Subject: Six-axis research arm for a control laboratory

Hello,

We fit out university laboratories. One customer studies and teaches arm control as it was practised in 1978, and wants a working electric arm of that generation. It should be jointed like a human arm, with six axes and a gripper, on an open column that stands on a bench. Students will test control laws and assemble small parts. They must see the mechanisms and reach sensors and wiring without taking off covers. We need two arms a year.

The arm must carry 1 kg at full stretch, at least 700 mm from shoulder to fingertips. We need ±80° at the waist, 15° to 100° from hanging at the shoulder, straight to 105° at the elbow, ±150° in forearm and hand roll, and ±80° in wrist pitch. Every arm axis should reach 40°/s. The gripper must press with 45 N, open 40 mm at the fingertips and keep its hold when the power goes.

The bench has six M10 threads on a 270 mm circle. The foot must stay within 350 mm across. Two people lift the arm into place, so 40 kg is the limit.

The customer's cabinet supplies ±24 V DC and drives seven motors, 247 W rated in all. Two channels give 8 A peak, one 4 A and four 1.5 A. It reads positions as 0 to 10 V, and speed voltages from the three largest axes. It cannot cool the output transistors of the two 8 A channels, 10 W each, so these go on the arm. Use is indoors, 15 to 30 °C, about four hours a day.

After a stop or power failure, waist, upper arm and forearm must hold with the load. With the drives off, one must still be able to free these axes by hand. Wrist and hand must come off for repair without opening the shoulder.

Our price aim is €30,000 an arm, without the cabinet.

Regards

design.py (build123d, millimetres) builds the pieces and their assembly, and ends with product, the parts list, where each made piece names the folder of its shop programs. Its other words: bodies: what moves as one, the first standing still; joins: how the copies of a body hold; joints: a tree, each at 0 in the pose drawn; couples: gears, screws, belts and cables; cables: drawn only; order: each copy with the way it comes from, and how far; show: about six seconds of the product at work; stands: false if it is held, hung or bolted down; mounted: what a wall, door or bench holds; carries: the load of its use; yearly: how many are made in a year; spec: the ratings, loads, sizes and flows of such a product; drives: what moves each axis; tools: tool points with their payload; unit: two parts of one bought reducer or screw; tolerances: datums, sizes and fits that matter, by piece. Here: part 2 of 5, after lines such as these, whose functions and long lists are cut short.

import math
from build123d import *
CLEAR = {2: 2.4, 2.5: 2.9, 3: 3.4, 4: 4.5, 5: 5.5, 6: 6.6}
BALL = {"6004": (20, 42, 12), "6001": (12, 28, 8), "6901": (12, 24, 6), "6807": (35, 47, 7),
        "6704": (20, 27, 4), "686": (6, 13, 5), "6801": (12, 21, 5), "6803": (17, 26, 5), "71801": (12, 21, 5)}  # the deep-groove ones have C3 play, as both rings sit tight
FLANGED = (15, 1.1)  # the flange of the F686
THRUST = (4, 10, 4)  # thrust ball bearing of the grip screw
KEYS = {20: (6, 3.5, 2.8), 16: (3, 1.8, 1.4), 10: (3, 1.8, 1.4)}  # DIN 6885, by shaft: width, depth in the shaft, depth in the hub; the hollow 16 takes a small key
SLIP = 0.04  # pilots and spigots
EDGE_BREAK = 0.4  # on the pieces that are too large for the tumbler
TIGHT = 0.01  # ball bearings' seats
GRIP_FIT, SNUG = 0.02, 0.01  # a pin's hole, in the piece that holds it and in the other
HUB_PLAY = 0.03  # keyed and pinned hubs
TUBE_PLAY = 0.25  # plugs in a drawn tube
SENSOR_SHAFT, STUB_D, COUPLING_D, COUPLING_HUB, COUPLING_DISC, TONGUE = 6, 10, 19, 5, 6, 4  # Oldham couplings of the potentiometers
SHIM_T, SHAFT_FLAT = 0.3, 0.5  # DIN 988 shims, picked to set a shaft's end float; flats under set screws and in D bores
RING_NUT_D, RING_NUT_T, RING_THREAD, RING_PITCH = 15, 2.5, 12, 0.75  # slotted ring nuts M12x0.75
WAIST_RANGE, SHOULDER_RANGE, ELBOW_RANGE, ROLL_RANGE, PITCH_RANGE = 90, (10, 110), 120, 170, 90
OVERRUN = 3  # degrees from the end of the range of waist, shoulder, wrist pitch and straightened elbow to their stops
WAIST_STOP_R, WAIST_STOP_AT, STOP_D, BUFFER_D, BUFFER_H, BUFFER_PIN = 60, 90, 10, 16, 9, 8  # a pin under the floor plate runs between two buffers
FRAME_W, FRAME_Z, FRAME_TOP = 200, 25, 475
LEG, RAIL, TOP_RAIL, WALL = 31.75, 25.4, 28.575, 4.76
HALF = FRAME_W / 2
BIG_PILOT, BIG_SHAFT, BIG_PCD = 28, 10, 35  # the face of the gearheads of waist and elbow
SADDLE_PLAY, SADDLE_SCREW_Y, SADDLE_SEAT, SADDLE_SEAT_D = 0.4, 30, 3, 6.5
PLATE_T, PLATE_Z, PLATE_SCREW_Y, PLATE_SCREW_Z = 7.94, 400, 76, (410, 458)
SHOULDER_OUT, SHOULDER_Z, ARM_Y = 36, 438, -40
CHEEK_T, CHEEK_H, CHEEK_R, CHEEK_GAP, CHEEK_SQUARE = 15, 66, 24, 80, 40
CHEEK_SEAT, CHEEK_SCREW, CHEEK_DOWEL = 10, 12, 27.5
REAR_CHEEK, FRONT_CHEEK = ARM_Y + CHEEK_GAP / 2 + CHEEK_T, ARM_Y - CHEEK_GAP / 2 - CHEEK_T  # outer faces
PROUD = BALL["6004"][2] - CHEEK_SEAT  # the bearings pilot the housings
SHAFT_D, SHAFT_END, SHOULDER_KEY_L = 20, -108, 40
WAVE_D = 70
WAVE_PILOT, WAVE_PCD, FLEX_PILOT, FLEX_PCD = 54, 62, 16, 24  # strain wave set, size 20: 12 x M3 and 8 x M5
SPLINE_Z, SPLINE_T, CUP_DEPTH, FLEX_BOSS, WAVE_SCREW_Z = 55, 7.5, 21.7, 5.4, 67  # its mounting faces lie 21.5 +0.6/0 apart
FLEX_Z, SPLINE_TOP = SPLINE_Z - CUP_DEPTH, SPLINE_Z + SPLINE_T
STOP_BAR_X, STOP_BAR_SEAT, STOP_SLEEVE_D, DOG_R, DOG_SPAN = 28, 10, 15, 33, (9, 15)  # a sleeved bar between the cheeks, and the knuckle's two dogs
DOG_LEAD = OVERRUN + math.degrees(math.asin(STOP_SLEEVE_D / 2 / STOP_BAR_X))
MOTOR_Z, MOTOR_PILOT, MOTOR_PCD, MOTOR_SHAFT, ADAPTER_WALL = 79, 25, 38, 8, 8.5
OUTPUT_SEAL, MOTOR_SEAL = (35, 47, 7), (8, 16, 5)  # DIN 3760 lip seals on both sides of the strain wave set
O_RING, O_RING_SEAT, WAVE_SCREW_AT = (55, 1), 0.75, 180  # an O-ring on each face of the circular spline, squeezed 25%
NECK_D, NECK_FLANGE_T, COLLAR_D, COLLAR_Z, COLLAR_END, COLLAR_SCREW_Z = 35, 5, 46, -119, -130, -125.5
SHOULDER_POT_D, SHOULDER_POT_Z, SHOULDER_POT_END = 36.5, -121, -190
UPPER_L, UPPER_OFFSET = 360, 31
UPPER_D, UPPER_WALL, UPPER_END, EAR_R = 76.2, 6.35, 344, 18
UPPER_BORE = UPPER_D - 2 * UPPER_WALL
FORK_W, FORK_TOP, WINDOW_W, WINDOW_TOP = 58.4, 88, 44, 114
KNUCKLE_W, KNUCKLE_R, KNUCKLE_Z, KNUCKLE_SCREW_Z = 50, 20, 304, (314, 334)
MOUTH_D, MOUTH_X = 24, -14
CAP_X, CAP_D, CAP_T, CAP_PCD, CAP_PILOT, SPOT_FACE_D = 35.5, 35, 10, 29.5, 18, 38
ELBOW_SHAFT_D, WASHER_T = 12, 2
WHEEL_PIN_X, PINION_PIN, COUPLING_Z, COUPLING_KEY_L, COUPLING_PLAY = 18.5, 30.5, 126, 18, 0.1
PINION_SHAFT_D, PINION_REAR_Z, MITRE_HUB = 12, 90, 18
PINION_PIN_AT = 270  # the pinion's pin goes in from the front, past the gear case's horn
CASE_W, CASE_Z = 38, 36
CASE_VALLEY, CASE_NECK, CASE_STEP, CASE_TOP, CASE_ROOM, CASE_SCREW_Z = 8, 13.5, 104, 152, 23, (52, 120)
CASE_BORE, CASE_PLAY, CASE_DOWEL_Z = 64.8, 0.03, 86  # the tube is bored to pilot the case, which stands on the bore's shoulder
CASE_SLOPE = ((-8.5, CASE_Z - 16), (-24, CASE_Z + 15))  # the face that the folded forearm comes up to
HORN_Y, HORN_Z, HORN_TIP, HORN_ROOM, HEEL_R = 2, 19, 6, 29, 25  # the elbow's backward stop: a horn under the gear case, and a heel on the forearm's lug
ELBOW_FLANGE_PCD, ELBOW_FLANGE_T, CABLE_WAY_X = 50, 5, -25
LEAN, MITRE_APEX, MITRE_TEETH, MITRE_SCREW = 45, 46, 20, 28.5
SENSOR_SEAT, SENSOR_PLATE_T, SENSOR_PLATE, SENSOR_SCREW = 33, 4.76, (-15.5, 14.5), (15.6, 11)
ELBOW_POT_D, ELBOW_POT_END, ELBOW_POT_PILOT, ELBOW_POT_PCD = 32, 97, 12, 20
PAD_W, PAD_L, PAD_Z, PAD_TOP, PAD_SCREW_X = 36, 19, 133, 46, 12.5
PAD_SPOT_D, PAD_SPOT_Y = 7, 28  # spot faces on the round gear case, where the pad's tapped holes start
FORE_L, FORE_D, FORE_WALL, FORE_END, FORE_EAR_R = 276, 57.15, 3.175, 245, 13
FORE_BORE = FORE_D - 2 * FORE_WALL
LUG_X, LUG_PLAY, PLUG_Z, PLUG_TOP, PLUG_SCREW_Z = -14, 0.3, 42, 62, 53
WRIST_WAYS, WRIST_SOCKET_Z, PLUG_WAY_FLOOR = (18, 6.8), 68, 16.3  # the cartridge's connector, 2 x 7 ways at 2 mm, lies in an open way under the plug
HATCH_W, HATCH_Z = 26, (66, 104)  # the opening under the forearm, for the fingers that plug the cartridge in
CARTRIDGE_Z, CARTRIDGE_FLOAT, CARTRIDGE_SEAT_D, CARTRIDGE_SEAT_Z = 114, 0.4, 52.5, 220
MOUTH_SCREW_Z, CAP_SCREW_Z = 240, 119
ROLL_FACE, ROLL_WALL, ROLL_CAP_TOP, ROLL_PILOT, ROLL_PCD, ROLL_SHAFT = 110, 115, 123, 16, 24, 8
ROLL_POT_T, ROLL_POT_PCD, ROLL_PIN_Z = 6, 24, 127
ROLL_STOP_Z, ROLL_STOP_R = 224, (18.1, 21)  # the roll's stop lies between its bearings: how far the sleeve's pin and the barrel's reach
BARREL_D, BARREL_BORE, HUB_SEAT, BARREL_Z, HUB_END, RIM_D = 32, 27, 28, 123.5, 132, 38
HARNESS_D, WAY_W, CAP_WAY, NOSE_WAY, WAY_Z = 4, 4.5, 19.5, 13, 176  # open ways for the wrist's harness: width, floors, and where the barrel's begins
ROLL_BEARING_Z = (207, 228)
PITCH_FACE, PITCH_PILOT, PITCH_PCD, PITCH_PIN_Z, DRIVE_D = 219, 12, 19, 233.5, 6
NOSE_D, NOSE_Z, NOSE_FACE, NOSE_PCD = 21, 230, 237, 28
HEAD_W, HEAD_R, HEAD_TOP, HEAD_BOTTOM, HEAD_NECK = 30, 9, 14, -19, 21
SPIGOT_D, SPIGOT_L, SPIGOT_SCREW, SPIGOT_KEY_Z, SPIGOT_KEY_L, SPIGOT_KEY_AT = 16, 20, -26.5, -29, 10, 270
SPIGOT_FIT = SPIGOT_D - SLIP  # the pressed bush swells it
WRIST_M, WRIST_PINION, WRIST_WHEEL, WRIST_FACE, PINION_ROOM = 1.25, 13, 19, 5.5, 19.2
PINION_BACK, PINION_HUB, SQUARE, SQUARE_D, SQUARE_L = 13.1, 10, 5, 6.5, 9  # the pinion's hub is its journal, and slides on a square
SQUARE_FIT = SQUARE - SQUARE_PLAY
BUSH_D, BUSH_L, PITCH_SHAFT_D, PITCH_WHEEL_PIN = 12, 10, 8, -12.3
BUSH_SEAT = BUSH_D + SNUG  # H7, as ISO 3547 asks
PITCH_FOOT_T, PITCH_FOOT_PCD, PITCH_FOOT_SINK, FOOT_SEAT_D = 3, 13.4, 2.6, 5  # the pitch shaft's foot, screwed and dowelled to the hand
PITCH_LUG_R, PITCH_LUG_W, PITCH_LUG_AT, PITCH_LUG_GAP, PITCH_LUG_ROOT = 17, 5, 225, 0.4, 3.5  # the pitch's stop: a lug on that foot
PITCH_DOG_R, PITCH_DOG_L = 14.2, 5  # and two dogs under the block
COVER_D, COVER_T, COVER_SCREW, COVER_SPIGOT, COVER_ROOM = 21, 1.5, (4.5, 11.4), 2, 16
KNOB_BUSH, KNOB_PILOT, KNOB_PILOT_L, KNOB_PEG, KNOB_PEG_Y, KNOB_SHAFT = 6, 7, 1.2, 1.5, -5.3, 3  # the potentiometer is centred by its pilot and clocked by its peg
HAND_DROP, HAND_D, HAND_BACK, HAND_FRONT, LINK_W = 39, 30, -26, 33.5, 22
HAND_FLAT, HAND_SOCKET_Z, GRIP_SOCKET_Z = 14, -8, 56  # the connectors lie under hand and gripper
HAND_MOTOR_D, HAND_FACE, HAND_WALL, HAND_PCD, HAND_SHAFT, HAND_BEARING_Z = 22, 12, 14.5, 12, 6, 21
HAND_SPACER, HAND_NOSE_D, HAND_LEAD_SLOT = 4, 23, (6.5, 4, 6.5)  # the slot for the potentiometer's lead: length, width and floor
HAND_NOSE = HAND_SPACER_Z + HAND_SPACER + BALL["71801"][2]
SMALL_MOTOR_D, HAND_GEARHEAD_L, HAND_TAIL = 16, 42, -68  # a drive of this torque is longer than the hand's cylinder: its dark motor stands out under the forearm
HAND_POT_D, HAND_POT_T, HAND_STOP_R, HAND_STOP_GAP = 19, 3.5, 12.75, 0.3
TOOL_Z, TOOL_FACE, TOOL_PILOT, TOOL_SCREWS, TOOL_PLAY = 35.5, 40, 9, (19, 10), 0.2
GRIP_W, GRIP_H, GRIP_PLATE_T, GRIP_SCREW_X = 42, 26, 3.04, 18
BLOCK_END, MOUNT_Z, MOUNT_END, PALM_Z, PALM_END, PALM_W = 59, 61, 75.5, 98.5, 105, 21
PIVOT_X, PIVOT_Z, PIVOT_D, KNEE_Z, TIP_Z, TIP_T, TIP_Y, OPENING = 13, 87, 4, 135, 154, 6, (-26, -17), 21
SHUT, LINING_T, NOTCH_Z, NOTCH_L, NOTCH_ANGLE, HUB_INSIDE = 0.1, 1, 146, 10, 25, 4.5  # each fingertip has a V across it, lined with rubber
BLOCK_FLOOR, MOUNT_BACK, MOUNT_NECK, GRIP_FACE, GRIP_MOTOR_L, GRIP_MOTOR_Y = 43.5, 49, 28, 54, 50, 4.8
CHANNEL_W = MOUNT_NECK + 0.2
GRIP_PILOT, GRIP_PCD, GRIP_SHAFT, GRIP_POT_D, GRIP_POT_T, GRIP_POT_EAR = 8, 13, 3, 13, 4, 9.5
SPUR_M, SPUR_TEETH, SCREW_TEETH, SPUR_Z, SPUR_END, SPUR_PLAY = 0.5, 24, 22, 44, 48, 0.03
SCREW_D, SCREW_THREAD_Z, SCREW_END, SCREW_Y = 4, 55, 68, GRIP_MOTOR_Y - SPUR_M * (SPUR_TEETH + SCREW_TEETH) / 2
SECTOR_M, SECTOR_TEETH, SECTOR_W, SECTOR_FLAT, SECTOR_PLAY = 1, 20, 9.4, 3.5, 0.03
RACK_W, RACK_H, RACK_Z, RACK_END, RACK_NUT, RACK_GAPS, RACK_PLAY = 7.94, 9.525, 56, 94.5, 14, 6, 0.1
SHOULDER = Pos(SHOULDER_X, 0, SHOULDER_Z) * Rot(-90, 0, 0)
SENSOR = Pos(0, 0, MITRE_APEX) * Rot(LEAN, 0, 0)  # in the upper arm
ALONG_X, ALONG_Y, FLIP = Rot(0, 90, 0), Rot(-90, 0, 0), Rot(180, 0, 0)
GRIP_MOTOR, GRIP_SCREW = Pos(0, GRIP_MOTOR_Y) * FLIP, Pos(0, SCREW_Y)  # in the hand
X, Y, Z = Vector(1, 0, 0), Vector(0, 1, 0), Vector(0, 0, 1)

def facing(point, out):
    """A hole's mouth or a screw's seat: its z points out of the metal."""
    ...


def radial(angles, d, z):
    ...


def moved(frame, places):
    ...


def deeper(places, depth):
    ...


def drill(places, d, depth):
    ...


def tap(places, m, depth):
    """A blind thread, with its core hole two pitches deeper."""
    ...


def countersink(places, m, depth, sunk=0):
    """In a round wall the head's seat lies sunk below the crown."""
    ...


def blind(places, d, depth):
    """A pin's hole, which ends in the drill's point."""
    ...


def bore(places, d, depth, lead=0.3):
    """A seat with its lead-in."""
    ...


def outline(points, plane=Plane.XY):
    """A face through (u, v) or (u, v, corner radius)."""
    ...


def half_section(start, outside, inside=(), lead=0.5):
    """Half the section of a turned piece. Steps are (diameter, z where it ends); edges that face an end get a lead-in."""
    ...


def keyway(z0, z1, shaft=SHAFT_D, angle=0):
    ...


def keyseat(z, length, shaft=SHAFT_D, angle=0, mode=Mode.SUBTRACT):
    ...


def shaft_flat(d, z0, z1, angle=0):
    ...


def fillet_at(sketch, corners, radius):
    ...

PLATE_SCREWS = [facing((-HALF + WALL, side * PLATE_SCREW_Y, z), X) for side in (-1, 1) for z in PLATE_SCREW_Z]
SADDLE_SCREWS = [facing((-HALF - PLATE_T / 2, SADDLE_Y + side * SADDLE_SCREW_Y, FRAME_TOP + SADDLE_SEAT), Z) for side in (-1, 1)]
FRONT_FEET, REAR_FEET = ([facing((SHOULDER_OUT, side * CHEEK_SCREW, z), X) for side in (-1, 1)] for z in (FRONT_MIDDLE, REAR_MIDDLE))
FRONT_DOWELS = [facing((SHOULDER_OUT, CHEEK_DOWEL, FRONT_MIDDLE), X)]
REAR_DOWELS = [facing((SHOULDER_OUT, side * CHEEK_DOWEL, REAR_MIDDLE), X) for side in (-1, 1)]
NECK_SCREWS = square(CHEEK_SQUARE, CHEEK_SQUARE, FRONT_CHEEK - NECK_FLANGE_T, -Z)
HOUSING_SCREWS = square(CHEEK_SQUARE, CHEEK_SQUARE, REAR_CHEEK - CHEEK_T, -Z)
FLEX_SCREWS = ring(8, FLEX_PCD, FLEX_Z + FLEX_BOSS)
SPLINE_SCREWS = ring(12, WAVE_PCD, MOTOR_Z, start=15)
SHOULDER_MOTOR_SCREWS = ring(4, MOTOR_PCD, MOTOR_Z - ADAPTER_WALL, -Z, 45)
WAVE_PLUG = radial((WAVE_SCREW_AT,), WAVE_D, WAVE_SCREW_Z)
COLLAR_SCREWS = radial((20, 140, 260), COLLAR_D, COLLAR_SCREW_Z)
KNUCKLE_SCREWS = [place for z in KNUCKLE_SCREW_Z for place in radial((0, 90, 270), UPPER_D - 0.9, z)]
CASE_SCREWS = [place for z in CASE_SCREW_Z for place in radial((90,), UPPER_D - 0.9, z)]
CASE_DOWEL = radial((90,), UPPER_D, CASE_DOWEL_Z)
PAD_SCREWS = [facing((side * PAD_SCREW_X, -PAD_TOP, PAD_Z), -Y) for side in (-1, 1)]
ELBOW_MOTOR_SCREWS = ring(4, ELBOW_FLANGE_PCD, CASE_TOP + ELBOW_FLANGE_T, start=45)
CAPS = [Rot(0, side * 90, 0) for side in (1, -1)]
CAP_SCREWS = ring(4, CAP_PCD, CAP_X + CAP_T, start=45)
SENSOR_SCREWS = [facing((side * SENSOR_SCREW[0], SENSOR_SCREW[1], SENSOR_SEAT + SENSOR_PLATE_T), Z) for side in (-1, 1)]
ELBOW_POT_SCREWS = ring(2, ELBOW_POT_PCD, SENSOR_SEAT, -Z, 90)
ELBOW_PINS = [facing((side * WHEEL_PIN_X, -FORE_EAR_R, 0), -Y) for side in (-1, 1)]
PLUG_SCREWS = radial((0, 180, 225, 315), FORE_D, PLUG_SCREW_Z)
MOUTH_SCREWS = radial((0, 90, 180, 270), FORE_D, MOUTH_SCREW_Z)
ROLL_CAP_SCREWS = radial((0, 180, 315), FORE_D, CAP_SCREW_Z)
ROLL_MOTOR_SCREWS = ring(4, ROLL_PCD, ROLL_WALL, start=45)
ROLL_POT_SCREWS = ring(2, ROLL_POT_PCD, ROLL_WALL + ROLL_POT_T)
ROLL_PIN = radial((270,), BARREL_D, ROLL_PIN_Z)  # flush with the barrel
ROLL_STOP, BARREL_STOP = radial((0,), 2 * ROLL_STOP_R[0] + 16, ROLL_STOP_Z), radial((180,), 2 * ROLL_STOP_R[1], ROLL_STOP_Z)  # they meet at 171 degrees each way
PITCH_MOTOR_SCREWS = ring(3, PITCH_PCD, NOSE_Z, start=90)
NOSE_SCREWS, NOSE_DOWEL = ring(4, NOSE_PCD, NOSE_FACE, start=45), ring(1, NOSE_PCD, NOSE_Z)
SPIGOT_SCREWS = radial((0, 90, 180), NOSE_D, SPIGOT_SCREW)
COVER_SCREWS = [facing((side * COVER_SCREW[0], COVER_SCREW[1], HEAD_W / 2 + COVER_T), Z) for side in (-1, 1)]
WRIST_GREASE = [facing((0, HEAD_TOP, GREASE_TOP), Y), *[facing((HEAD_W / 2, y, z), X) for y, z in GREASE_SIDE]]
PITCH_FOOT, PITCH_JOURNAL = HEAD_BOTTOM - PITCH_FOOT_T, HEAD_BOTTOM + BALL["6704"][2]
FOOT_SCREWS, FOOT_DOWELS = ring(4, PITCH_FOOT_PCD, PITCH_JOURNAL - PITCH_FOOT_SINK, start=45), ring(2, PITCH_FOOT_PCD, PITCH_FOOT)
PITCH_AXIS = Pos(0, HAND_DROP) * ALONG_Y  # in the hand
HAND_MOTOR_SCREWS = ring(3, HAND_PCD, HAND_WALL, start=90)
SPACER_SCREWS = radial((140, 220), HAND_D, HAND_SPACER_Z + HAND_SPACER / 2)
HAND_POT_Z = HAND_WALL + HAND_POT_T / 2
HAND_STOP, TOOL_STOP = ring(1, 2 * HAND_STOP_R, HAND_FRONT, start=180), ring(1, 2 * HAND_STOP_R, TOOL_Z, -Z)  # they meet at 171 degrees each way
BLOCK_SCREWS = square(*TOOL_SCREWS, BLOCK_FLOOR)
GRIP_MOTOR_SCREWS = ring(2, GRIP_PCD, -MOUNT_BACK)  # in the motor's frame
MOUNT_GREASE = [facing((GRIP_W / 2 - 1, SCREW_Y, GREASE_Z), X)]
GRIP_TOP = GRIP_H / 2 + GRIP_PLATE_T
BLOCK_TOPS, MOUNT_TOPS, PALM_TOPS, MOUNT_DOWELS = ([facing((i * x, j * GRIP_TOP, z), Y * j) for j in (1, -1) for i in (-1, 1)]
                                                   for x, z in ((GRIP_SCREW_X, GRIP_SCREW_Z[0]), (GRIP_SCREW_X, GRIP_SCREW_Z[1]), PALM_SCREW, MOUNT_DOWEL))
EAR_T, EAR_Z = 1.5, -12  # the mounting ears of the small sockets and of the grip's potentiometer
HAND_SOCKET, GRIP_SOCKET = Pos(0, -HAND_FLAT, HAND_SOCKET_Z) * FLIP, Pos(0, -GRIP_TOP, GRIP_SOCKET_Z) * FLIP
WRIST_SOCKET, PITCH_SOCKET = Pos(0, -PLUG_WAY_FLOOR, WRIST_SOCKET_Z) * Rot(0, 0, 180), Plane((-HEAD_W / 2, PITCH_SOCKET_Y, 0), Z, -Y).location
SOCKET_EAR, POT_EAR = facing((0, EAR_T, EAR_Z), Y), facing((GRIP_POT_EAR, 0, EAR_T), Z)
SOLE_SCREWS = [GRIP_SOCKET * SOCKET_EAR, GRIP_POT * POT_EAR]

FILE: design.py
# ================================================================ shoulder
def make_shoulder_plate():
    with BuildPart() as p:
        with BuildSketch(Plane.YZ.offset(-HALF - PLATE_T)):
            with Locations((0, (PLATE_Z + FRAME_TOP) / 2)):
                RectangleRounded(FRAME_W, FRAME_TOP - PLATE_Z, 2)
        extrude(amount=PLATE_T)
        drill(deeper(PLATE_SCREWS, WALL), 6, PLATE_T)
        tap(deeper(SADDLE_SCREWS, SADDLE_SEAT), 3, 8)
        drill(moved(SHOULDER, deeper(FRONT_FEET, -PLATE_T)), CLEAR[6], PLATE_T)
        countersink(moved(SHOULDER, deeper(REAR_FEET, -PLATE_T)), 6, PLATE_T)
        drill(moved(SHOULDER, deeper(FRONT_DOWELS + REAR_DOWELS, -PLATE_T)), 4 + SNUG, PLATE_T)
    return p.part


def cheek(face, out, feet, dowels):
    """The features that both cheeks share; the bearing goes in at the outer face."""
    x, y = SHOULDER_OUT, CHEEK_H / 2
    extrude(outline([(x, -y), (x, y), (-x, y, CHEEK_R), (-x, -y, CHEEK_R)], Plane.XY.offset(face)), CHEEK_T, dir=-out)
    drill([facing((0, 0, face), out)], 36, CHEEK_T)
    bore([facing((0, 0, face), out)], BALL["6004"][1] - TIGHT, CHEEK_SEAT, 0.4)
    tap(feet, 6, 13.5 if out.Z > 0 else 9.5)
    blind(dowels, 4 - GRIP_FIT, 9.5)
    blind([facing(Vector(STOP_BAR_X, 0, face) - out * CHEEK_T, -out)], STOP_D - GRIP_FIT if out.Z > 0 else STOP_D + GRIP_FIT, STOP_BAR_SEAT + 0.5)


def make_front_cheek():
    with BuildPart() as p:
        cheek(FRONT_CHEEK, -Z, FRONT_FEET, FRONT_DOWELS)
        drill(deeper(NECK_SCREWS, NECK_FLANGE_T), 5, CHEEK_T)
    return p.part


def make_rear_cheek():
    with BuildPart() as p:
        cheek(REAR_CHEEK, Z, REAR_FEET, REAR_DOWELS)
        countersink(HOUSING_SCREWS, 5, CHEEK_T)
    return p.part


def make_shoulder_shaft():
    clip, collar = FRONT_CHEEK - PROUD, REAR_CHEEK + PROUD
    with BuildPart() as p:
        revolve(half_section(SHAFT_END, [(STUB_D, SHAFT_END + COUPLING_HUB), (SHAFT_D + TIGHT, clip - 1.3), (19, clip), (SHAFT_D + TIGHT, collar), (26, collar + 1),  # DIN 471 groove
                                         (OUTPUT_SEAL[0], FLEX_Z), (FLEX_PILOT - SLIP, FLEX_Z + 3)]), Axis.Z)
        keyseat(ARM_Y, SHOULDER_KEY_L)
        shaft_flat(STUB_D, SHAFT_END, SHAFT_END + COUPLING_HUB)
        tap(deeper(FLEX_SCREWS, FLEX_BOSS), 5, 8.5)
    return p.part


SPACER_L = (CHEEK_GAP - KNUCKLE_W) / 2 + CHEEK_T - CHEEK_SEAT


def make_shoulder_spacer():
    with BuildPart() as p:
        revolve(half_section(0, [(25, SPACER_L)], [(SHAFT_D + 0.1, SPACER_L)]), Axis.Z)
    return p.part


O_RING_D, OUTPUT_SEAL_Z, MOTOR_SEAL_Z = O_RING[0] + 2 * O_RING[1], FLEX_Z - 1 - OUTPUT_SEAL[2], MOTOR_Z - ADAPTER_WALL


def make_reducer_housing():
    shaft, seat, width = OUTPUT_SEAL
    with BuildPart() as p:
        revolve(half_section(REAR_CHEEK, [(WAVE_D, SPLINE_Z)], [(BALL["6004"][1] + 0.02, REAR_CHEEK + PROUD), (shaft + 2, OUTPUT_SEAL_Z), (seat, OUTPUT_SEAL_Z + width),
                                                                (WAVE_PILOT + SLIP, SPLINE_Z - O_RING_SEAT), (O_RING_D, SPLINE_Z)], lead=0.4), Axis.Z)  # bores
        tap(deeper(HOUSING_SCREWS, CHEEK_T), 5, 11.5)
        tap(deeper(SPLINE_SCREWS, MOTOR_Z - SPLINE_Z), 3, 12)
    return p.part


def make_motor_adapter():
    shaft, seat, width = MOTOR_SEAL
    with BuildPart() as p:
        revolve(half_section(SPLINE_TOP, [(WAVE_D, MOTOR_Z)], [(O_RING_D, SPLINE_TOP + O_RING_SEAT), (WAVE_PILOT + SLIP, MOTOR_SEAL_Z), (seat, MOTOR_SEAL_Z + width),
                                                               (shaft + 4, MOTOR_Z - 2.2), (MOTOR_PILOT + SLIP, MOTOR_Z)], lead=0.4), Axis.Z)
        drill(SPLINE_SCREWS, CLEAR[3], MOTOR_Z - SPLINE_TOP)
        countersink(SHOULDER_MOTOR_SCREWS, 4, ADAPTER_WALL)
        drill(WAVE_PLUG, 5, 10)  # way in for the wave generator's set screw and for grease, shut by a screw with thread sealant
    return p.part


def make_sensor_neck():
    with BuildPart() as p:
        revolve(half_section(COLLAR_END, [(COLLAR_D, COLLAR_Z), (NECK_D, FRONT_CHEEK - NECK_FLANGE_T), (CHEEK_H, FRONT_CHEEK)],
                             [(SHOULDER_POT_D + SLIP, SHOULDER_POT_Z), (22, FRONT_CHEEK - 8), (30, FRONT_CHEEK - PROUD - 0.2), (BALL["6004"][1] + 0.02, FRONT_CHEEK)]), Axis.Z)
        drill(NECK_SCREWS, CLEAR[5], NECK_FLANGE_T)
        drill(COLLAR_SCREWS, 3, 6)
    return p.part


# ================================================================ upper arm and elbow
def ear_cut(radius, front, rear):
    """What is cut from a tube's end, seen along the elbow, to leave two round ears; front and rear lead on from them."""
    with BuildSketch(mode=Mode.PRIVATE) as cut:
        with BuildLine():
            ThreePointArc((-radius, 0), (0, -radius), (radius, 0))
            Polyline((radius, 0), *rear, (60, rear[-1][1]), (60, -50), (-60, -50), (-60, front[-1][1]), *front[::-1], (-radius, 0))
        make_face()
        fillet_at(cut, front[:-1] + rear[:-1], 10)
    return Plane.YZ * cut.sketch_local


def upper_ear_cut():
    return ear_cut(EAR_R, [(-24, 60), (-48, 84)], [(EAR_R, 14), (48, 44)])


def upper_window():
    a, b = FORK_W / 2, WINDOW_W / 2
    return outline([(-a, -50), (a, -50), (a, FORK_TOP, 12), (b, FORK_TOP + 12, 6), (b, WINDOW_TOP, 8), (-b, WINDOW_TOP, 8), (-b, FORK_TOP + 12, 6), (-a, FORK_TOP, 12)], Plane.XZ)


def make_upper_tube():
    with BuildPart() as p:
        revolve(half_section(-EAR_R - 1, [(UPPER_D, UPPER_END)], [(CASE_BORE, CASE_TOP), (UPPER_BORE, UPPER_END)], lead=0), Axis.Z)
        chamfer(p.edges().group_by(Axis.Z)[-1], EDGE_BREAK)
        extrude(upper_ear_cut(), UPPER_D, both=True, mode=Mode.SUBTRACT)
        extrude(upper_window(), UPPER_D, dir=-Y, mode=Mode.SUBTRACT)
        for cap in CAPS:
            drill([cap * Pos(0, 0, CAP_X + 5)], SPOT_FACE_D, 5)
            bore([cap * Pos(0, 0, CAP_X)], CAP_PILOT + SNUG, 8)
            drill(moved(cap, deeper(CAP_SCREWS, CAP_T)), 3, 8)
        countersink(KNUCKLE_SCREWS + CASE_SCREWS, 5, 8, sunk=0.6)
        drill(CASE_DOWEL, 5 + SNUG, 8)
        drill(PAD_SCREWS, CLEAR[4], 20)
    return p.part


def make_knuckle():
    x, r = UPPER_OFFSET, KNUCKLE_R
    low, high = SHOULDER_RANGE[0] - DOG_LEAD, SHOULDER_RANGE[1] + DOG_LEAD

    def at(radius, angle):
        return x + radius * math.cos(math.radians(angle)), UPPER_L + radius * math.sin(math.radians(angle))

    root, toe = (x - r + 2, UPPER_END), MOUTH_X + MOUTH_D / 2 + 2
    with BuildPart() as p:
        with BuildSketch(Plane.XZ) as lug:
            with BuildLine():
                CenterArc((x, UPPER_L), r, low, high - low)
                Polyline(at(r, high), at(DOG_R, high), at(DOG_R, high + DOG_SPAN[1]), root, (toe, UPPER_END), (toe, UPPER_END - 2), (root[0], UPPER_END - 2), (root[0] + 2, UPPER_END),
                         (x + 8, UPPER_END), at(DOG_R, low - DOG_SPAN[0]), at(DOG_R, low), at(r, low))
            make_face()
            fillet_at(lug, [at(r, low), at(r, high), root], 7)
        extrude(amount=KNUCKLE_W / 2, both=True)
        with Locations((0, 0, KNUCKLE_Z)):
            Cylinder((UPPER_BORE - TUBE_PLAY) / 2, UPPER_END - KNUCKLE_Z, align=(Align.CENTER, Align.CENTER, Align.MIN))
        chamfer(p.edges().sort_by(Axis.Z)[0], 0.8)
        bore([facing((MOUTH_X, 0, UPPER_END), Z)], MOUTH_D, UPPER_END - KNUCKLE_Z, 1)
        bore([facing((x, side * KNUCKLE_W / 2, UPPER_L), Y * side) for side in (-1, 1)], SHAFT_D + HUB_PLAY, KNUCKLE_W, 0.5)
        with Locations((x, 0, UPPER_L)):
            Box(SHAFT_D / 2 + KEYS[SHAFT_D][2], KNUCKLE_W, KEYS[SHAFT_D][0], align=(Align.MIN, Align.CENTER, Align.CENTER), mode=Mode.SUBTRACT)
        tap(deeper(KNUCKLE_SCREWS, 6), 5, 11.5)
    return p.part


def case_cut():
    """What is cut from the gear case's front, seen along the elbow: room for the forearm, the sensor's seat, and the neck."""
    seat = MITRE_APEX + SENSOR_SEAT / math.sin(math.radians(LEAN))
    return outline([(-50, CASE_Z - 16), *CASE_SLOPE, (-33, seat - 33), (-CASE_VALLEY, seat - CASE_VALLEY, 7), (-CASE_NECK, seat - 2 * CASE_VALLEY + CASE_NECK),
                    (-CASE_NECK, CASE_STEP, 7), (-50, CASE_STEP)], Plane.YZ)


def case_slot():
    return outline([(side * CASE_ROOM / 2, z, 5) for side, z in ((-1, CASE_Z + 13), (1, CASE_Z + 13), (1, PINION_REAR_Z - 1), (-1, PINION_REAR_Z - 1))], Plane.XZ)


def horn_cut():
    """What is cut from under the gear case, seen along the elbow, to leave the horn; its rear face is the stop."""
    (y0, z0), (y1, z1) = CASE_SLOPE
    front, low = y0 + (y1 - y0) * (CASE_Z - z0) / (z1 - z0), HORN_Z - 20
    return outline([(-50, low), (50, low), (50, CASE_Z), (HORN_Y, CASE_Z, 7), (HORN_Y, HORN_Z), (HORN_Y - HORN_TIP, HORN_Z), (front, CASE_Z), (y1, z1), (-50, z1)], Plane.YZ)


def make_elbow_gear_case():
    (_, seat, width), (_, rear_seat, rear_width) = BALL["6001"], BALL["6801"]
    with BuildPart() as p:
        revolve(half_section(HORN_Z, [(CASE_BORE - CASE_PLAY, CASE_TOP)], [(HORN_ROOM, CASE_Z), (seat - TIGHT, CASE_Z + width), (CASE_ROOM - 0.5, PINION_REAR_Z - 1), (rear_seat - TIGHT, PINION_REAR_Z + rear_width + 2),
                                                                           (rear_seat + 1, CASE_TOP - 3), (BIG_PILOT + SLIP, CASE_TOP)], lead=0.3), Axis.Z)
        with Locations((LUG_X, 0, CASE_Z)):
            Box(UPPER_D, UPPER_D, CASE_Z, align=(Align.MIN, Align.CENTER, Align.MAX), mode=Mode.SUBTRACT)
        extrude(horn_cut(), UPPER_D, both=True, mode=Mode.SUBTRACT)
        with Locations(*[(side * (CASE_W / 2 + 10), 0, CASE_STEP / 2) for side in (-1, 1)]):
            Box(20, UPPER_D, CASE_STEP, mode=Mode.SUBTRACT)
        extrude(case_cut(), UPPER_D, both=True, mode=Mode.SUBTRACT)
        extrude(case_slot(), UPPER_D, dir=-Y, mode=Mode.SUBTRACT)
        drill([facing((CABLE_WAY_X, 0, CASE_TOP), Z)], 9, CASE_TOP - CASE_STEP)
        tap(deeper(ELBOW_MOTOR_SCREWS, ELBOW_FLANGE_T), 4, 8.5)
        tap(deeper(CASE_SCREWS, 5.2), 5, 12.3)
        blind(deeper(CASE_DOWEL, 5.6), 5 - GRIP_FIT, 9)
        drill(PAD_SCREWS, PAD_SPOT_D, PAD_TOP - PAD_SPOT_Y)
        tap(deeper(PAD_SCREWS, PAD_TOP - PAD_SPOT_Y), 4, 8.5)
        tap(moved(SENSOR, deeper(SENSOR_SCREWS, SENSOR_PLATE_T)), 3, 6.5)
    return p.part


def make_clamp_pad():
    with BuildPart() as p:
        with BuildSketch(Plane.XY.offset(PAD_Z - PAD_L / 2)):
            with Locations((0, -PAD_TOP)):
                Rectangle(PAD_W, PAD_TOP / 2, align=(Align.CENTER, Align.MIN))
            Circle(UPPER_D / 2, mode=Mode.SUBTRACT)
        extrude(amount=PAD_L)
        drill(PAD_SCREWS, CLEAR[4], 15)
    return p.part


def make_sensor_plate():
    rear, front = max(SENSOR_PLATE), min(SENSOR_PLATE)
    with BuildPart() as p:
        with BuildSketch(Plane.XY.offset(SENSOR_SEAT)):
            with Locations((0, (rear + front) / 2)):
                RectangleRounded(CASE_W, rear - front, 1.5)
            Circle(ELBOW_POT_PILOT / 2 + 0.015, mode=Mode.SUBTRACT)
        extrude(amount=SENSOR_PLATE_T)
        drill(SENSOR_SCREWS, CLEAR[3], SENSOR_PLATE_T)
        countersink(ELBOW_POT_SCREWS, 2.5, SENSOR_PLATE_T)
    return p.part


MITRE_FLAT = (MITRE_APEX + MITRE_SCREW - 3, MITRE_APEX + MITRE_SCREW + 3)
COUPLING_FLOOR, COUPLING_TOP = COUPLING_Z - 14, COUPLING_Z + 10


def make_pinion_shaft():
    """It runs in two bearings, 52 apart, of which the front one locates it; the gearmotor's keyed shaft floats in the socket and gives torque only."""
    with BuildPart() as p:
        revolve(half_section(17.5, [(BIG_SHAFT - SNUG, CASE_Z + 0.3), (PINION_SHAFT_D + TIGHT, PINION_REAR_Z + BALL["6801"][2]), (14.5, COUPLING_FLOOR - 6), (16, COUPLING_TOP)],
                             [(0, COUPLING_FLOOR), (BIG_SHAFT + COUPLING_PLAY, COUPLING_TOP)]), Axis.Z)
        drill(radial((PINION_PIN_AT,), BIG_SHAFT, PINION_PIN), 3 - GRIP_FIT, BIG_SHAFT)
        keyway(COUPLING_FLOOR + 3, COUPLING_TOP, BIG_SHAFT)
        shaft_flat(PINION_SHAFT_D, *MITRE_FLAT, 270)
    return p.part


def make_elbow_cap():
    _, seat, width = BALL["6901"]
    top = CAP_X + CAP_T
    with BuildPart() as p:
        revolve(half_section(CAP_X - 3, [(CAP_PILOT - SLIP, CAP_X), (CAP_D, top)], [(13, top - width - 1), (20, top - width), (seat - TIGHT, top)], lead=0.4), Axis.Z)
        drill(CAP_SCREWS, CLEAR[3], CAP_T)
    return p.part


def make_elbow_shaft():
    end = CAP_X + CAP_T - SHIM_T
    with BuildPart() as p:
        revolve(half_section(-end, [(ELBOW_SHAFT_D + TIGHT, end)]), Axis.Z)
        tap([facing((0, 0, side * end), Z * side) for side in (-1, 1)], 5, 10)
        drill([facing((0, ELBOW_SHAFT_D, side * WHEEL_PIN_X), Y) for side in (-1, 1)], 4 - GRIP_FIT, 2 * ELBOW_SHAFT_D)
    return p.part


def make_end_washer():
    with BuildPart() as p:
        revolve(half_section(0, [(15.5, WASHER_T)], [(CLEAR[5], WASHER_T)], lead=0.3), Axis.Z)
    return p.part


# ================================================================ forearm
def fore_ear_cut():
    return ear_cut(FORE_EAR_R, [(-FORE_EAR_R, 14), (-40, 42)], [(FORE_EAR_R, 21), (40, 64)])


def hatch():
    return outline([(side * HATCH_W / 2, z, 7) for side, z in zip((-1, 1, 1, -1), sorted(2 * HATCH_Z))], Plane.XZ)


def harness_way(floor, z0, z1):
    """An open way along the underside, with a round end at z0."""
    w = WAY_W / 2
    return outline([(-w, z0, w - 0.05), (w, z0, w - 0.05), (w, z1), (-w, z1)], Plane.XZ.offset(floor))


def make_forearm_tube():
    with BuildPart() as p:
        revolve(half_section(-FORE_EAR_R - 1, [(FORE_D, FORE_END)], [(FORE_BORE, CARTRIDGE_SEAT_Z), (CARTRIDGE_SEAT_D, FORE_END)], lead=0), Axis.Z)
        chamfer(p.edges().group_by(Axis.Z)[-1], 0.4)
        extrude(fore_ear_cut(), FORE_D, both=True, mode=Mode.SUBTRACT)
        extrude(hatch(), FORE_D, dir=-Y, mode=Mode.SUBTRACT)
        bore(radial((0,), FORE_D, 0), ELBOW_SHAFT_D + HUB_PLAY, FORE_D, 0.8)
        drill(PLUG_SCREWS, CLEAR[4], 5)
        drill(MOUTH_SCREWS, CLEAR[2.5], 5)
        drill(ROLL_CAP_SCREWS, CLEAR[3], 5)
    return p.part


def lug_cut():
    """The lug's rear flank runs on into the heel, whose face lies flat on the gear case's horn when the elbow is just past straight."""
    r = FORE_EAR_R
    root, toe = (Vector(-HORN_Y, -math.sqrt(reach ** 2 - HORN_Y ** 2)).rotate(Axis.Z, -OVERRUN) for reach in (r, HEEL_R))
    back = (-r, -math.sqrt(HEEL_R ** 2 - r ** 2))
    with BuildSketch(mode=Mode.PRIVATE) as cut:
        with BuildLine():
            RadiusArc(back, toe, -HEEL_R)
            Line(toe, root)
            RadiusArc(root, (r, 0), -r)
            FilletPolyline((r, 0), (r, PLUG_Z), (40, PLUG_Z), radius=5)
            Polyline((40, PLUG_Z), (40, -40), (-40, -40), (-40, PLUG_Z))
            FilletPolyline((-40, PLUG_Z), (-r, PLUG_Z), back, radius=5)
        make_face()
        fillet_at(cut, [(root.X, root.Y), back], 5)
    return Plane.YZ * cut.sketch_local


def plug_way():
    w = WRIST_WAYS[0] / 2 + 0.1
    return outline([(-w, PLUG_Z - 20), (w, PLUG_Z - 20), (w, PLUG_TOP + 20), (-w, PLUG_TOP + 20)], Plane.XZ.offset(PLUG_WAY_FLOOR))


def make_forearm_plug():
    """The tube's ears guide the elbow shaft; the lug clears it, and is screwed tight only when its pin is in."""
    with BuildPart() as p:
        revolve(half_section(-HEEL_R - 1, [(FORE_BORE - TUBE_PLAY, PLUG_TOP)], [(27, PLUG_TOP)]), Axis.Z)
        with Locations((LUG_X, 0, PLUG_Z)):
            Box(FORE_D, FORE_D, 2 * PLUG_Z, align=(Align.MIN, Align.CENTER, Align.MAX), mode=Mode.SUBTRACT)
        extrude(lug_cut(), FORE_D, both=True, mode=Mode.SUBTRACT)
        drill(radial((180,), FORE_D, 0), ELBOW_SHAFT_D + LUG_PLAY, FORE_D / 2)
        bore(ELBOW_PINS[:1], 4 + SNUG, 2 * FORE_EAR_R, 0.5)
        extrude(plug_way(), FORE_D, dir=-Y, mode=Mode.SUBTRACT)
        drill(PLUG_SCREWS, 4, 16)
        drill([WRIST_SOCKET * SOCKET_EAR], 2, 6)
    return p.part


def make_cartridge_sleeve():
    _, seat, width = BALL["6807"]
    rear, front = ROLL_BEARING_Z
    with BuildPart() as p:
        revolve(half_section(CARTRIDGE_Z, [(FORE_BORE - TUBE_PLAY, CARTRIDGE_SEAT_Z), (CARTRIDGE_SEAT_D - SLIP, FORE_END)],
                             [(seat + 0.4, rear - 1), (seat - TIGHT, rear + width), (43, front), (seat - TIGHT, FORE_END)], lead=0.3), Axis.Z)
        drill(MOUTH_SCREWS, 2.5, 6)
        drill(ROLL_CAP_SCREWS, CLEAR[3], 6)
        drill(deeper(ROLL_STOP, -1), 3 - GRIP_FIT, 7)
    return p.part


CAP_WAY_CUT, BARREL_WAY_CUT = (CAP_WAY, ROLL_FACE - 2 * WAY_W, ROLL_CAP_TOP + 2 * WAY_W), (NOSE_WAY, WAY_Z, NOSE_FACE + 2 * WAY_W)


def make_cartridge_cap():
    with BuildPart() as p:
        revolve(half_section(ROLL_FACE, [(FORE_BORE - TUBE_PLAY, CARTRIDGE_Z - CARTRIDGE_FLOAT), (BALL["6807"][1] + 0.35, ROLL_CAP_TOP)], [(ROLL_PILOT + SLIP, ROLL_WALL), (32, ROLL_CAP_TOP)], lead=0.3), Axis.Z)
        extrude(harness_way(*CAP_WAY_CUT), FORE_D, dir=-Y, mode=Mode.SUBTRACT)
        countersink(ROLL_MOTOR_SCREWS, 2.5, ROLL_WALL - ROLL_FACE)
        drill(deeper(ROLL_POT_SCREWS, ROLL_POT_T), 2, ROLL_WALL - ROLL_FACE)
        drill(radial((270,), 2 * CAP_WAY, CAP_SCREW_Z), 2.2, 5)  # for the potentiometer's lead
        drill(ROLL_CAP_SCREWS, 3, 14)
    return p.part


def make_barrel_hub():
    with BuildPart() as p:
        revolve(half_section(BARREL_Z, [(HUB_SEAT - SLIP, HUB_END)], [(ROLL_SHAFT + 0.02, HUB_END)]), Axis.Z)
        drill(ROLL_PIN, 3 - GRIP_FIT, BARREL_D)
    return p.part

def make_barrel():
    rear = ROLL_BEARING_Z[0]
    with BuildPart() as p:
        revolve(half_section(BARREL_Z, [(BARREL_D, rear - 2), (RIM_D, rear), (BALL["6807"][0] + TIGHT, NOSE_Z)], [(HUB_SEAT + SNUG, HUB_END + 0.3), (BARREL_BORE, PITCH_FACE), (PITCH_PILOT + HUB_PLAY, NOSE_Z)], lead=0.3), Axis.Z)
        extrude(harness_way(*BARREL_WAY_CUT), FORE_D, dir=-Y, mode=Mode.SUBTRACT)
        drill(ROLL_PIN, 3 + SNUG, BARREL_D)
        countersink(PITCH_MOTOR_SCREWS, 2.5, NOSE_Z - PITCH_FACE)
        tap(deeper(NOSE_SCREWS, NOSE_FACE - NOSE_Z), 3, 8)
        blind(NOSE_DOWEL, 3 - GRIP_FIT, 5.5)
        drill(BARREL_STOP, 2.5 - GRIP_FIT, ROLL_STOP_R[1])
    return p.part


def make_roll_nose():
    seat, _, width = BALL["6807"]
    end = FORE_L - HEAD_W / 2
    with BuildPart() as p:
        revolve(half_section(NOSE_Z, [(seat + TIGHT, ROLL_BEARING_Z[1] + width), (RIM_D, NOSE_FACE), (NOSE_D, end)], [(SPIGOT_D + SNUG, end)], lead=0.3), Axis.Z)
        keyway(NOSE_Z, end, SPIGOT_D, SPIGOT_KEY_AT)
        extrude(harness_way(*BARREL_WAY_CUT), FORE_D, dir=-Y, mode=Mode.SUBTRACT)
        drill(NOSE_SCREWS, CLEAR[3], NOSE_FACE - NOSE_Z)
        drill(deeper(NOSE_DOWEL, NOSE_Z - NOSE_FACE), 3 + SNUG, NOSE_FACE - NOSE_Z)
        drill(moved(Pos(0, 0, FORE_L), SPIGOT_SCREWS), CLEAR[2], 4)
    return p.part


# ================================================================ wrist and hand
DRIVE_END = FORE_L - PINION_BACK - BUSH_L + SQUARE_L - 0.5


def make_pitch_drive_shaft():
    with BuildPart() as p:
        revolve(half_section(PITCH_PIN_Z - 5, [(11, PITCH_PIN_Z + 7), (SQUARE_D, DRIVE_END)], [(DRIVE_D + 0.02, PITCH_PIN_Z + 4), (0, DRIVE_END)], lead=0.5), Axis.Z)
        drill(radial((0,), 11, PITCH_PIN_Z), 2.5 - GRIP_FIT, 11)
        with BuildSketch(Plane.XY.offset(DRIVE_END - SQUARE_L)):
            Circle(SQUARE_D)
            Rectangle(SQUARE_FIT, SQUARE_FIT, mode=Mode.SUBTRACT)
        extrude(amount=SQUARE_L, mode=Mode.SUBTRACT)
    return p.part


PITCH_LUG_T = PITCH_FOOT_T - PITCH_LUG_GAP


def pitch_dogs():
    """Their faces lie flat on the lug at the ends of its swing."""
    with BuildSketch(mode=Mode.PRIVATE) as dogs:
        with Locations(*[Rot(0, 0, PITCH_LUG_AT + side * (PITCH_RANGE + OVERRUN)) * Pos(HEAD_W / 2, side * (PITCH_LUG_W + PITCH_DOG_L) / 2) for side in (-1, 1)]):
            Rectangle(HEAD_W / 2, PITCH_DOG_L)
        Circle(PITCH_DOG_R, mode=Mode.SUBTRACT)
    return ALONG_Y * Pos(0, 0, HEAD_BOTTOM) * dogs.sketch_local


def make_wrist_block():
    h, n = HEAD_W / 2, HEAD_NECK / 2
    top, bottom, front = [facing((0, HEAD_TOP, 0), Y)], [facing((0, HEAD_BOTTOM, 0), -Y)], [facing((0, 0, h), Z)]
    plan = outline([(-h, h, HEAD_R), (h, h, HEAD_R), (h, -h + 6, 4), (n, -h), (-n, -h), (-h, -h + 6, 4)], Plane.XZ.offset(-HEAD_TOP))
    with BuildPart() as p:
        extrude(plan, HEAD_TOP - HEAD_BOTTOM, dir=-Y)
        extrude(pitch_dogs(), PITCH_LUG_T, dir=-Y)
        extrude(plan, HEAD_TOP - PITCH_FOOT, dir=-Y, mode=Mode.INTERSECT)
        with Locations((0, 0, -h)):
            Cylinder(SPIGOT_FIT / 2, SPIGOT_L, align=(Align.CENTER, Align.CENTER, Align.MAX))
        chamfer(p.edges().sort_by(Axis.Z)[0], 0.4)
        bore(bottom, BALL["6704"][1] - TIGHT, BALL["6704"][2])
        drill(bottom, 25.8, -HEAD_BOTTOM - 3)
        bore(top, BALL["686"][1] - TIGHT, HEAD_TOP + 3)
        drill(front, PINION_ROOM, h + PINION_BACK - 0.7)
        drill(front, 15.5, h + PINION_BACK + 0.1)
        drill(front, BUSH_SEAT, h + PINION_BACK + BUSH_L)
        drill(front, SQUARE_D + 1, 2 * h + SPIGOT_L)
        tap(deeper(COVER_SCREWS, COVER_T), 2, 4.5)
        tap(deeper([PITCH_SOCKET * SOCKET_EAR], EAR_T), 2, 3.5)
        drill(SPIGOT_SCREWS, 2, 7.5)
        keyseat(SPIGOT_KEY_Z, SPIGOT_KEY_L, SPIGOT_D, SPIGOT_KEY_AT)
        drill(WRIST_GREASE, 3, 7)
    return p.part


def make_wrist_cover():
    """Its spigot centres the potentiometer's pinion in the block's bore, and shuts the gear room."""
    (x, y), face = COVER_SCREW, HEAD_W / 2
    with BuildPart() as p:
        with BuildSketch(Plane.XY.offset(face)):
            Circle(COVER_D / 2)
            with Locations((-x, y), (x, y)):
                Circle(HEAD_TOP - y)
            make_hull()
        extrude(amount=COVER_T)
        with Locations((0, 0, face)):
            Cylinder((PINION_ROOM - SLIP) / 2, COVER_SPIGOT, align=(Align.CENTER, Align.CENTER, Align.MAX))
        chamfer(p.edges().sort_by(Axis.Z)[0], 0.3)
        drill([facing((0, 0, face - COVER_SPIGOT), -Z)], COVER_ROOM, COVER_SPIGOT)
        drill([facing((0, 0, face + COVER_T), Z)], KNOB_PILOT + 0.02, COVER_T)
        drill([facing((0, KNOB_PEG_Y, face + COVER_T), Z)], KNOB_PEG + 0.05, COVER_T)
        drill(COVER_SCREWS, CLEAR[2], COVER_T)
    return p.part


PITCH_TOP = HEAD_TOP + FLANGED[1]  # of the upper bearing


def pitch_foot():
    """The outline of the pitch shaft's foot with its lug."""
    with BuildSketch(mode=Mode.PRIVATE) as foot:
        Circle((LINK_W - 0.5) / 2)
        Rectangle(PITCH_LUG_R + 1, PITCH_LUG_W, align=(Align.MIN, Align.CENTER))
        fillet(foot.vertices().filter_by_position(Axis.X, 1, LINK_W / 2), PITCH_LUG_ROOT)
    return Pos(0, 0, PITCH_FOOT) * Rot(0, 0, PITCH_LUG_AT) * foot.sketch_local


def make_pitch_shaft():
    end = PITCH_TOP - SHIM_T
    with BuildPart() as p:
        revolve(half_section(PITCH_FOOT, [(2 * PITCH_LUG_R, PITCH_FOOT + PITCH_LUG_T), (LINK_W - 0.5, HEAD_BOTTOM), (BALL["6704"][0] + TIGHT, PITCH_JOURNAL),
                                          (PITCH_SHAFT_D - 0.02, end - BALL["686"][2]), (BALL["686"][0] + TIGHT / 2, end)], lead=0.3), Axis.Z)
        extrude(pitch_foot(), end - PITCH_FOOT, dir=Z, mode=Mode.INTERSECT)
        tap([facing((0, 0, end), Z)], 3, 6.5)
        drill(radial((0,), 10, PITCH_WHEEL_PIN), 2.5 - GRIP_FIT, 10)
        drill(deeper(FOOT_SCREWS, -PITCH_FOOT_SINK), FOOT_SEAT_D, PITCH_FOOT_SINK)
        drill(FOOT_SCREWS, CLEAR[2.5], PITCH_JOURNAL - PITCH_FOOT)
        drill(deeper(FOOT_DOWELS, PITCH_FOOT - PITCH_JOURNAL), 3 + SNUG, PITCH_JOURNAL - PITCH_FOOT)
    return p.part


def hand_section():
    with BuildSketch(mode=Mode.PRIVATE) as section:
        Circle(HAND_D / 2)
        with Locations((0, -HAND_FLAT)):
            Rectangle(HAND_D, HAND_D, align=(Align.CENTER, Align.MAX), mode=Mode.SUBTRACT)
    return section.sketch_local


def hand_lead_slot():
    """It opens the floor of the potentiometer's room: the lead is threaded out first, and the potentiometer follows it."""
    length, width, floor = HAND_LEAD_SLOT
    with BuildSketch(mode=Mode.PRIVATE) as slot:
        with Locations((0, HAND_WALL)):
            SlotOverall(length, width, rotation=90)
    return Plane.XZ.offset(floor) * slot.sketch_local


def make_hand_housing():
    front = [facing((0, 0, HAND_NOSE), Z)]
    with BuildPart() as p:
        extrude(Pos(0, 0, HAND_BACK) * hand_section(), HAND_FRONT - HAND_BACK, dir=Z)
        with BuildSketch() as saddle:
            add(hand_section())
            Rectangle(LINK_W, HAND_DROP + PITCH_FOOT, align=(Align.CENTER, Align.MIN))
            fillet(saddle.vertices().filter_by_position(Axis.Y, 1, HAND_D / 2), 5)  # the cutter's radius
        extrude(amount=LINK_W / 2, both=True)
        Cylinder(HAND_NOSE_D / 2, HAND_NOSE, align=(Align.CENTER, Align.CENTER, Align.MIN))
        bore([facing((0, 0, HAND_BACK), -Z)], HAND_MOTOR_D + 0.1, HAND_FACE - HAND_BACK)
        bore(front, BALL["71801"][1] - TIGHT, HAND_NOSE - HAND_BEARING_Z)
        drill(front, HAND_POT_D + 0.1, HAND_NOSE - HAND_WALL)
        drill(front, HAND_SHAFT + 1, HAND_NOSE - HAND_FACE)
        countersink(HAND_MOTOR_SCREWS, 2, HAND_WALL - HAND_FACE)
        drill(moved(PITCH_AXIS, FOOT_SCREWS), 2.5, 14)
        blind(moved(PITCH_AXIS, FOOT_DOWELS), 3 - GRIP_FIT, 5)
        blind(HAND_STOP, 2 - GRIP_FIT, 5)
        drill(radial((180,), HAND_D, HAND_POT_Z), 2.5, 7)
        extrude(hand_lead_slot(), HAND_D, dir=-Y, mode=Mode.SUBTRACT)
        drill(SPACER_SCREWS, 2, 6)
        drill([HAND_SOCKET * SOCKET_EAR], 2, 6)
    return p.part


TOOL_PIN_Z, TOOL_NUT_Z = (TOOL_Z + TOOL_FACE) / 2, HAND_BEARING_Z - RING_NUT_T
SPACER_GROOVE_D = BALL["71801"][1] - 1.4


def make_inner_spacer():
    with BuildPart() as p:
        revolve(half_section(0, [(14.5, HAND_SPACER)], [(BALL["71801"][0] + HUB_PLAY, HAND_SPACER)], lead=0), Axis.Z)
    return p.part


def make_outer_spacer():
    """It is ground to width together with the inner one. Two set screws in its groove keep the spindle in the housing."""
    rim = BALL["71801"][1] - 0.05
    with BuildPart() as p:
        revolve(half_section(0, [(rim, 1), (SPACER_GROOVE_D, HAND_SPACER - 1), (rim, HAND_SPACER)], [(18, HAND_SPACER)], lead=0), Axis.Z)
    return p.part


def make_tool_flange():
    """A ring nut preloads two angular contact bearings on its spindle, back to back, whose lines of contact span 16.7. The gearhead's shaft clears the bore, and gives torque only."""
    with BuildPart() as p:
        revolve(half_section(TOOL_NUT_Z - 0.2, [(RING_THREAD, HAND_BEARING_Z + 1), (BALL["71801"][0] + TIGHT, HAND_NOSE), (14.5, TOOL_Z), (HAND_D, TOOL_FACE), (TOOL_PILOT - SLIP, TOOL_FACE + 2)],
                             [(HAND_SHAFT + TOOL_PLAY, TOOL_FACE + 2)], lead=0.3), Axis.Z)
        drill(deeper(BLOCK_SCREWS, BLOCK_FLOOR - TOOL_FACE), 3, TOOL_FACE - TOOL_Z)
        drill(radial((270,), HAND_D, TOOL_PIN_Z), 2.5 - GRIP_FIT, 22)
        drill(radial((90,), HAND_D, TOOL_PIN_Z), 2.6, 8)  # for the punch that drives the pin out
        drill(TOOL_STOP, 2 - GRIP_FIT, TOOL_FACE - TOOL_Z)
    return p.part


# ================================================================ gripper
def make_gripper_block():
    with BuildPart() as p:
        with Locations((0, 0, TOOL_FACE)):
            Box(GRIP_W, GRIP_H, BLOCK_END - TOOL_FACE, align=(Align.CENTER, Align.CENTER, Align.MIN))
        with Locations((0, 0, BLOCK_FLOOR)):
            Box(CHANNEL_W, GRIP_H, BLOCK_END, align=(Align.CENTER, Align.CENTER, Align.MIN), mode=Mode.SUBTRACT)
        bore([facing((0, 0, TOOL_FACE), -Z)], TOOL_PILOT + SNUG, BLOCK_FLOOR - TOOL_FACE)
        countersink(BLOCK_SCREWS, 3, BLOCK_FLOOR - TOOL_FACE)
        tap(deeper(BLOCK_TOPS, GRIP_PLATE_T), 2.5, 6)
    return p.part


def rack_slot(low):
    """It guides the rack, and takes the thin wall over the motor away."""
    w = (RACK_W + RACK_PLAY) / 2
    return outline([(-w, low), (w, low), (w, GRIP_H), (-w, GRIP_H)])


def make_motor_mount():
    front, back = [facing((0, GRIP_MOTOR_Y, MOUNT_END), Z)], [GRIP_SCREW * facing((0, 0, MOUNT_BACK), -Z)]
    with BuildPart() as p:
        with Locations((0, 0, MOUNT_END)):
            Box(GRIP_W - 2, GRIP_H, MOUNT_END - MOUNT_Z, align=(Align.CENTER, Align.CENTER, Align.MAX))
            Box(MOUNT_NECK, GRIP_H, MOUNT_END - MOUNT_BACK, align=(Align.CENTER, Align.CENTER, Align.MAX))
        drill(front, SMALL_MOTOR_D + 0.2, MOUNT_END - GRIP_FACE)
        drill(front, GRIP_PILOT + SLIP, MOUNT_END - GRIP_FACE + 2.2)
        drill(front, GRIP_SHAFT + 1.5, MOUNT_END - MOUNT_BACK)
        extrude(Pos(0, 0, GRIP_FACE) * rack_slot(-GRIP_H), MOUNT_END, dir=Z, mode=Mode.SUBTRACT)
        bore(back, THRUST[1] + SLIP, SPUR_END + THRUST[2] - MOUNT_BACK)
        drill(back, SCREW_D + 0.1, GRIP_FACE - MOUNT_BACK)
        countersink(moved(GRIP_MOTOR, GRIP_MOTOR_SCREWS), 2, GRIP_FACE - MOUNT_BACK)
        tap(deeper(MOUNT_TOPS, GRIP_PLATE_T), 2.5, 6)
        blind(deeper(MOUNT_DOWELS, GRIP_PLATE_T), 3 - GRIP_FIT, 6.5)
        tap(MOUNT_GREASE, 3, 5)
        drill(MOUNT_GREASE, 2.5, GRIP_W / 2 - 1)
    return p.part


def make_palm():
    with BuildPart() as p:
        with Locations((0, 0, PALM_Z)):
            Box(PALM_W, GRIP_H, PALM_END - PALM_Z, align=(Align.CENTER, Align.CENTER, Align.MIN))
        drill([facing((0, GRIP_MOTOR_Y, PALM_END), Z)], SMALL_MOTOR_D + 0.2, PALM_END - PALM_Z)
        extrude(Pos(0, 0, PALM_Z) * rack_slot(GRIP_MOTOR_Y), PALM_END, dir=Z, mode=Mode.SUBTRACT)
        tap(deeper(PALM_TOPS, GRIP_PLATE_T), 2, 3.6)
    return p.part


def gripper_plate(side):
    """The features that the upper and the lower plate share."""
    w, t, front, mine = GRIP_W / 2, PALM_W / 2, PIVOT_Z + 6, slice(0, 2) if side > 0 else slice(2, 4)
    extrude(outline([(-w, TOOL_FACE), (w, TOOL_FACE), (w, front, 4), (t, front, 3), (t, PALM_END, 1), (-t, PALM_END, 1), (-t, front, 3), (-w, front, 4)],
                    Plane.XZ.offset(-side * GRIP_TOP)), GRIP_PLATE_T, dir=-Y * side)
    drill(BLOCK_TOPS[mine] + MOUNT_TOPS[mine], CLEAR[2.5], GRIP_PLATE_T)
    drill(MOUNT_DOWELS[mine], 3 + SNUG, GRIP_PLATE_T)  # the dowels take the screw's pull
    drill(PALM_TOPS[mine], 2.1, GRIP_PLATE_T)  # close holes: the palm is the rack's stop
    drill([facing((i * PIVOT_X, side * GRIP_TOP, PIVOT_Z), Y * side) for i in (-1, 1)], PIVOT_D + 0.03, GRIP_PLATE_T)


def make_gripper_plate():
    with BuildPart() as p:
        gripper_plate(1)
    return p.part


def make_lower_plate():
    with BuildPart() as p:
        gripper_plate(-1)
        drill(deeper(SOLE_SCREWS, EAR_T), 2, GRIP_PLATE_T)
    return p.part


FINGER_H, FINGER_CUTTER = GRIP_H - 0.2, 6.5
SECTOR_Y = (SECTOR_W - FINGER_H) / 2


def jaw(x):
    """A fingertip's inner face with its V, from the tip back."""
    half = NOTCH_L / 2
    return [(x, TIP_Z), (x, NOTCH_Z + half), (x + half * math.tan(math.radians(NOTCH_ANGLE)), NOTCH_Z), (x, NOTCH_Z - half), (x, KNEE_Z)]
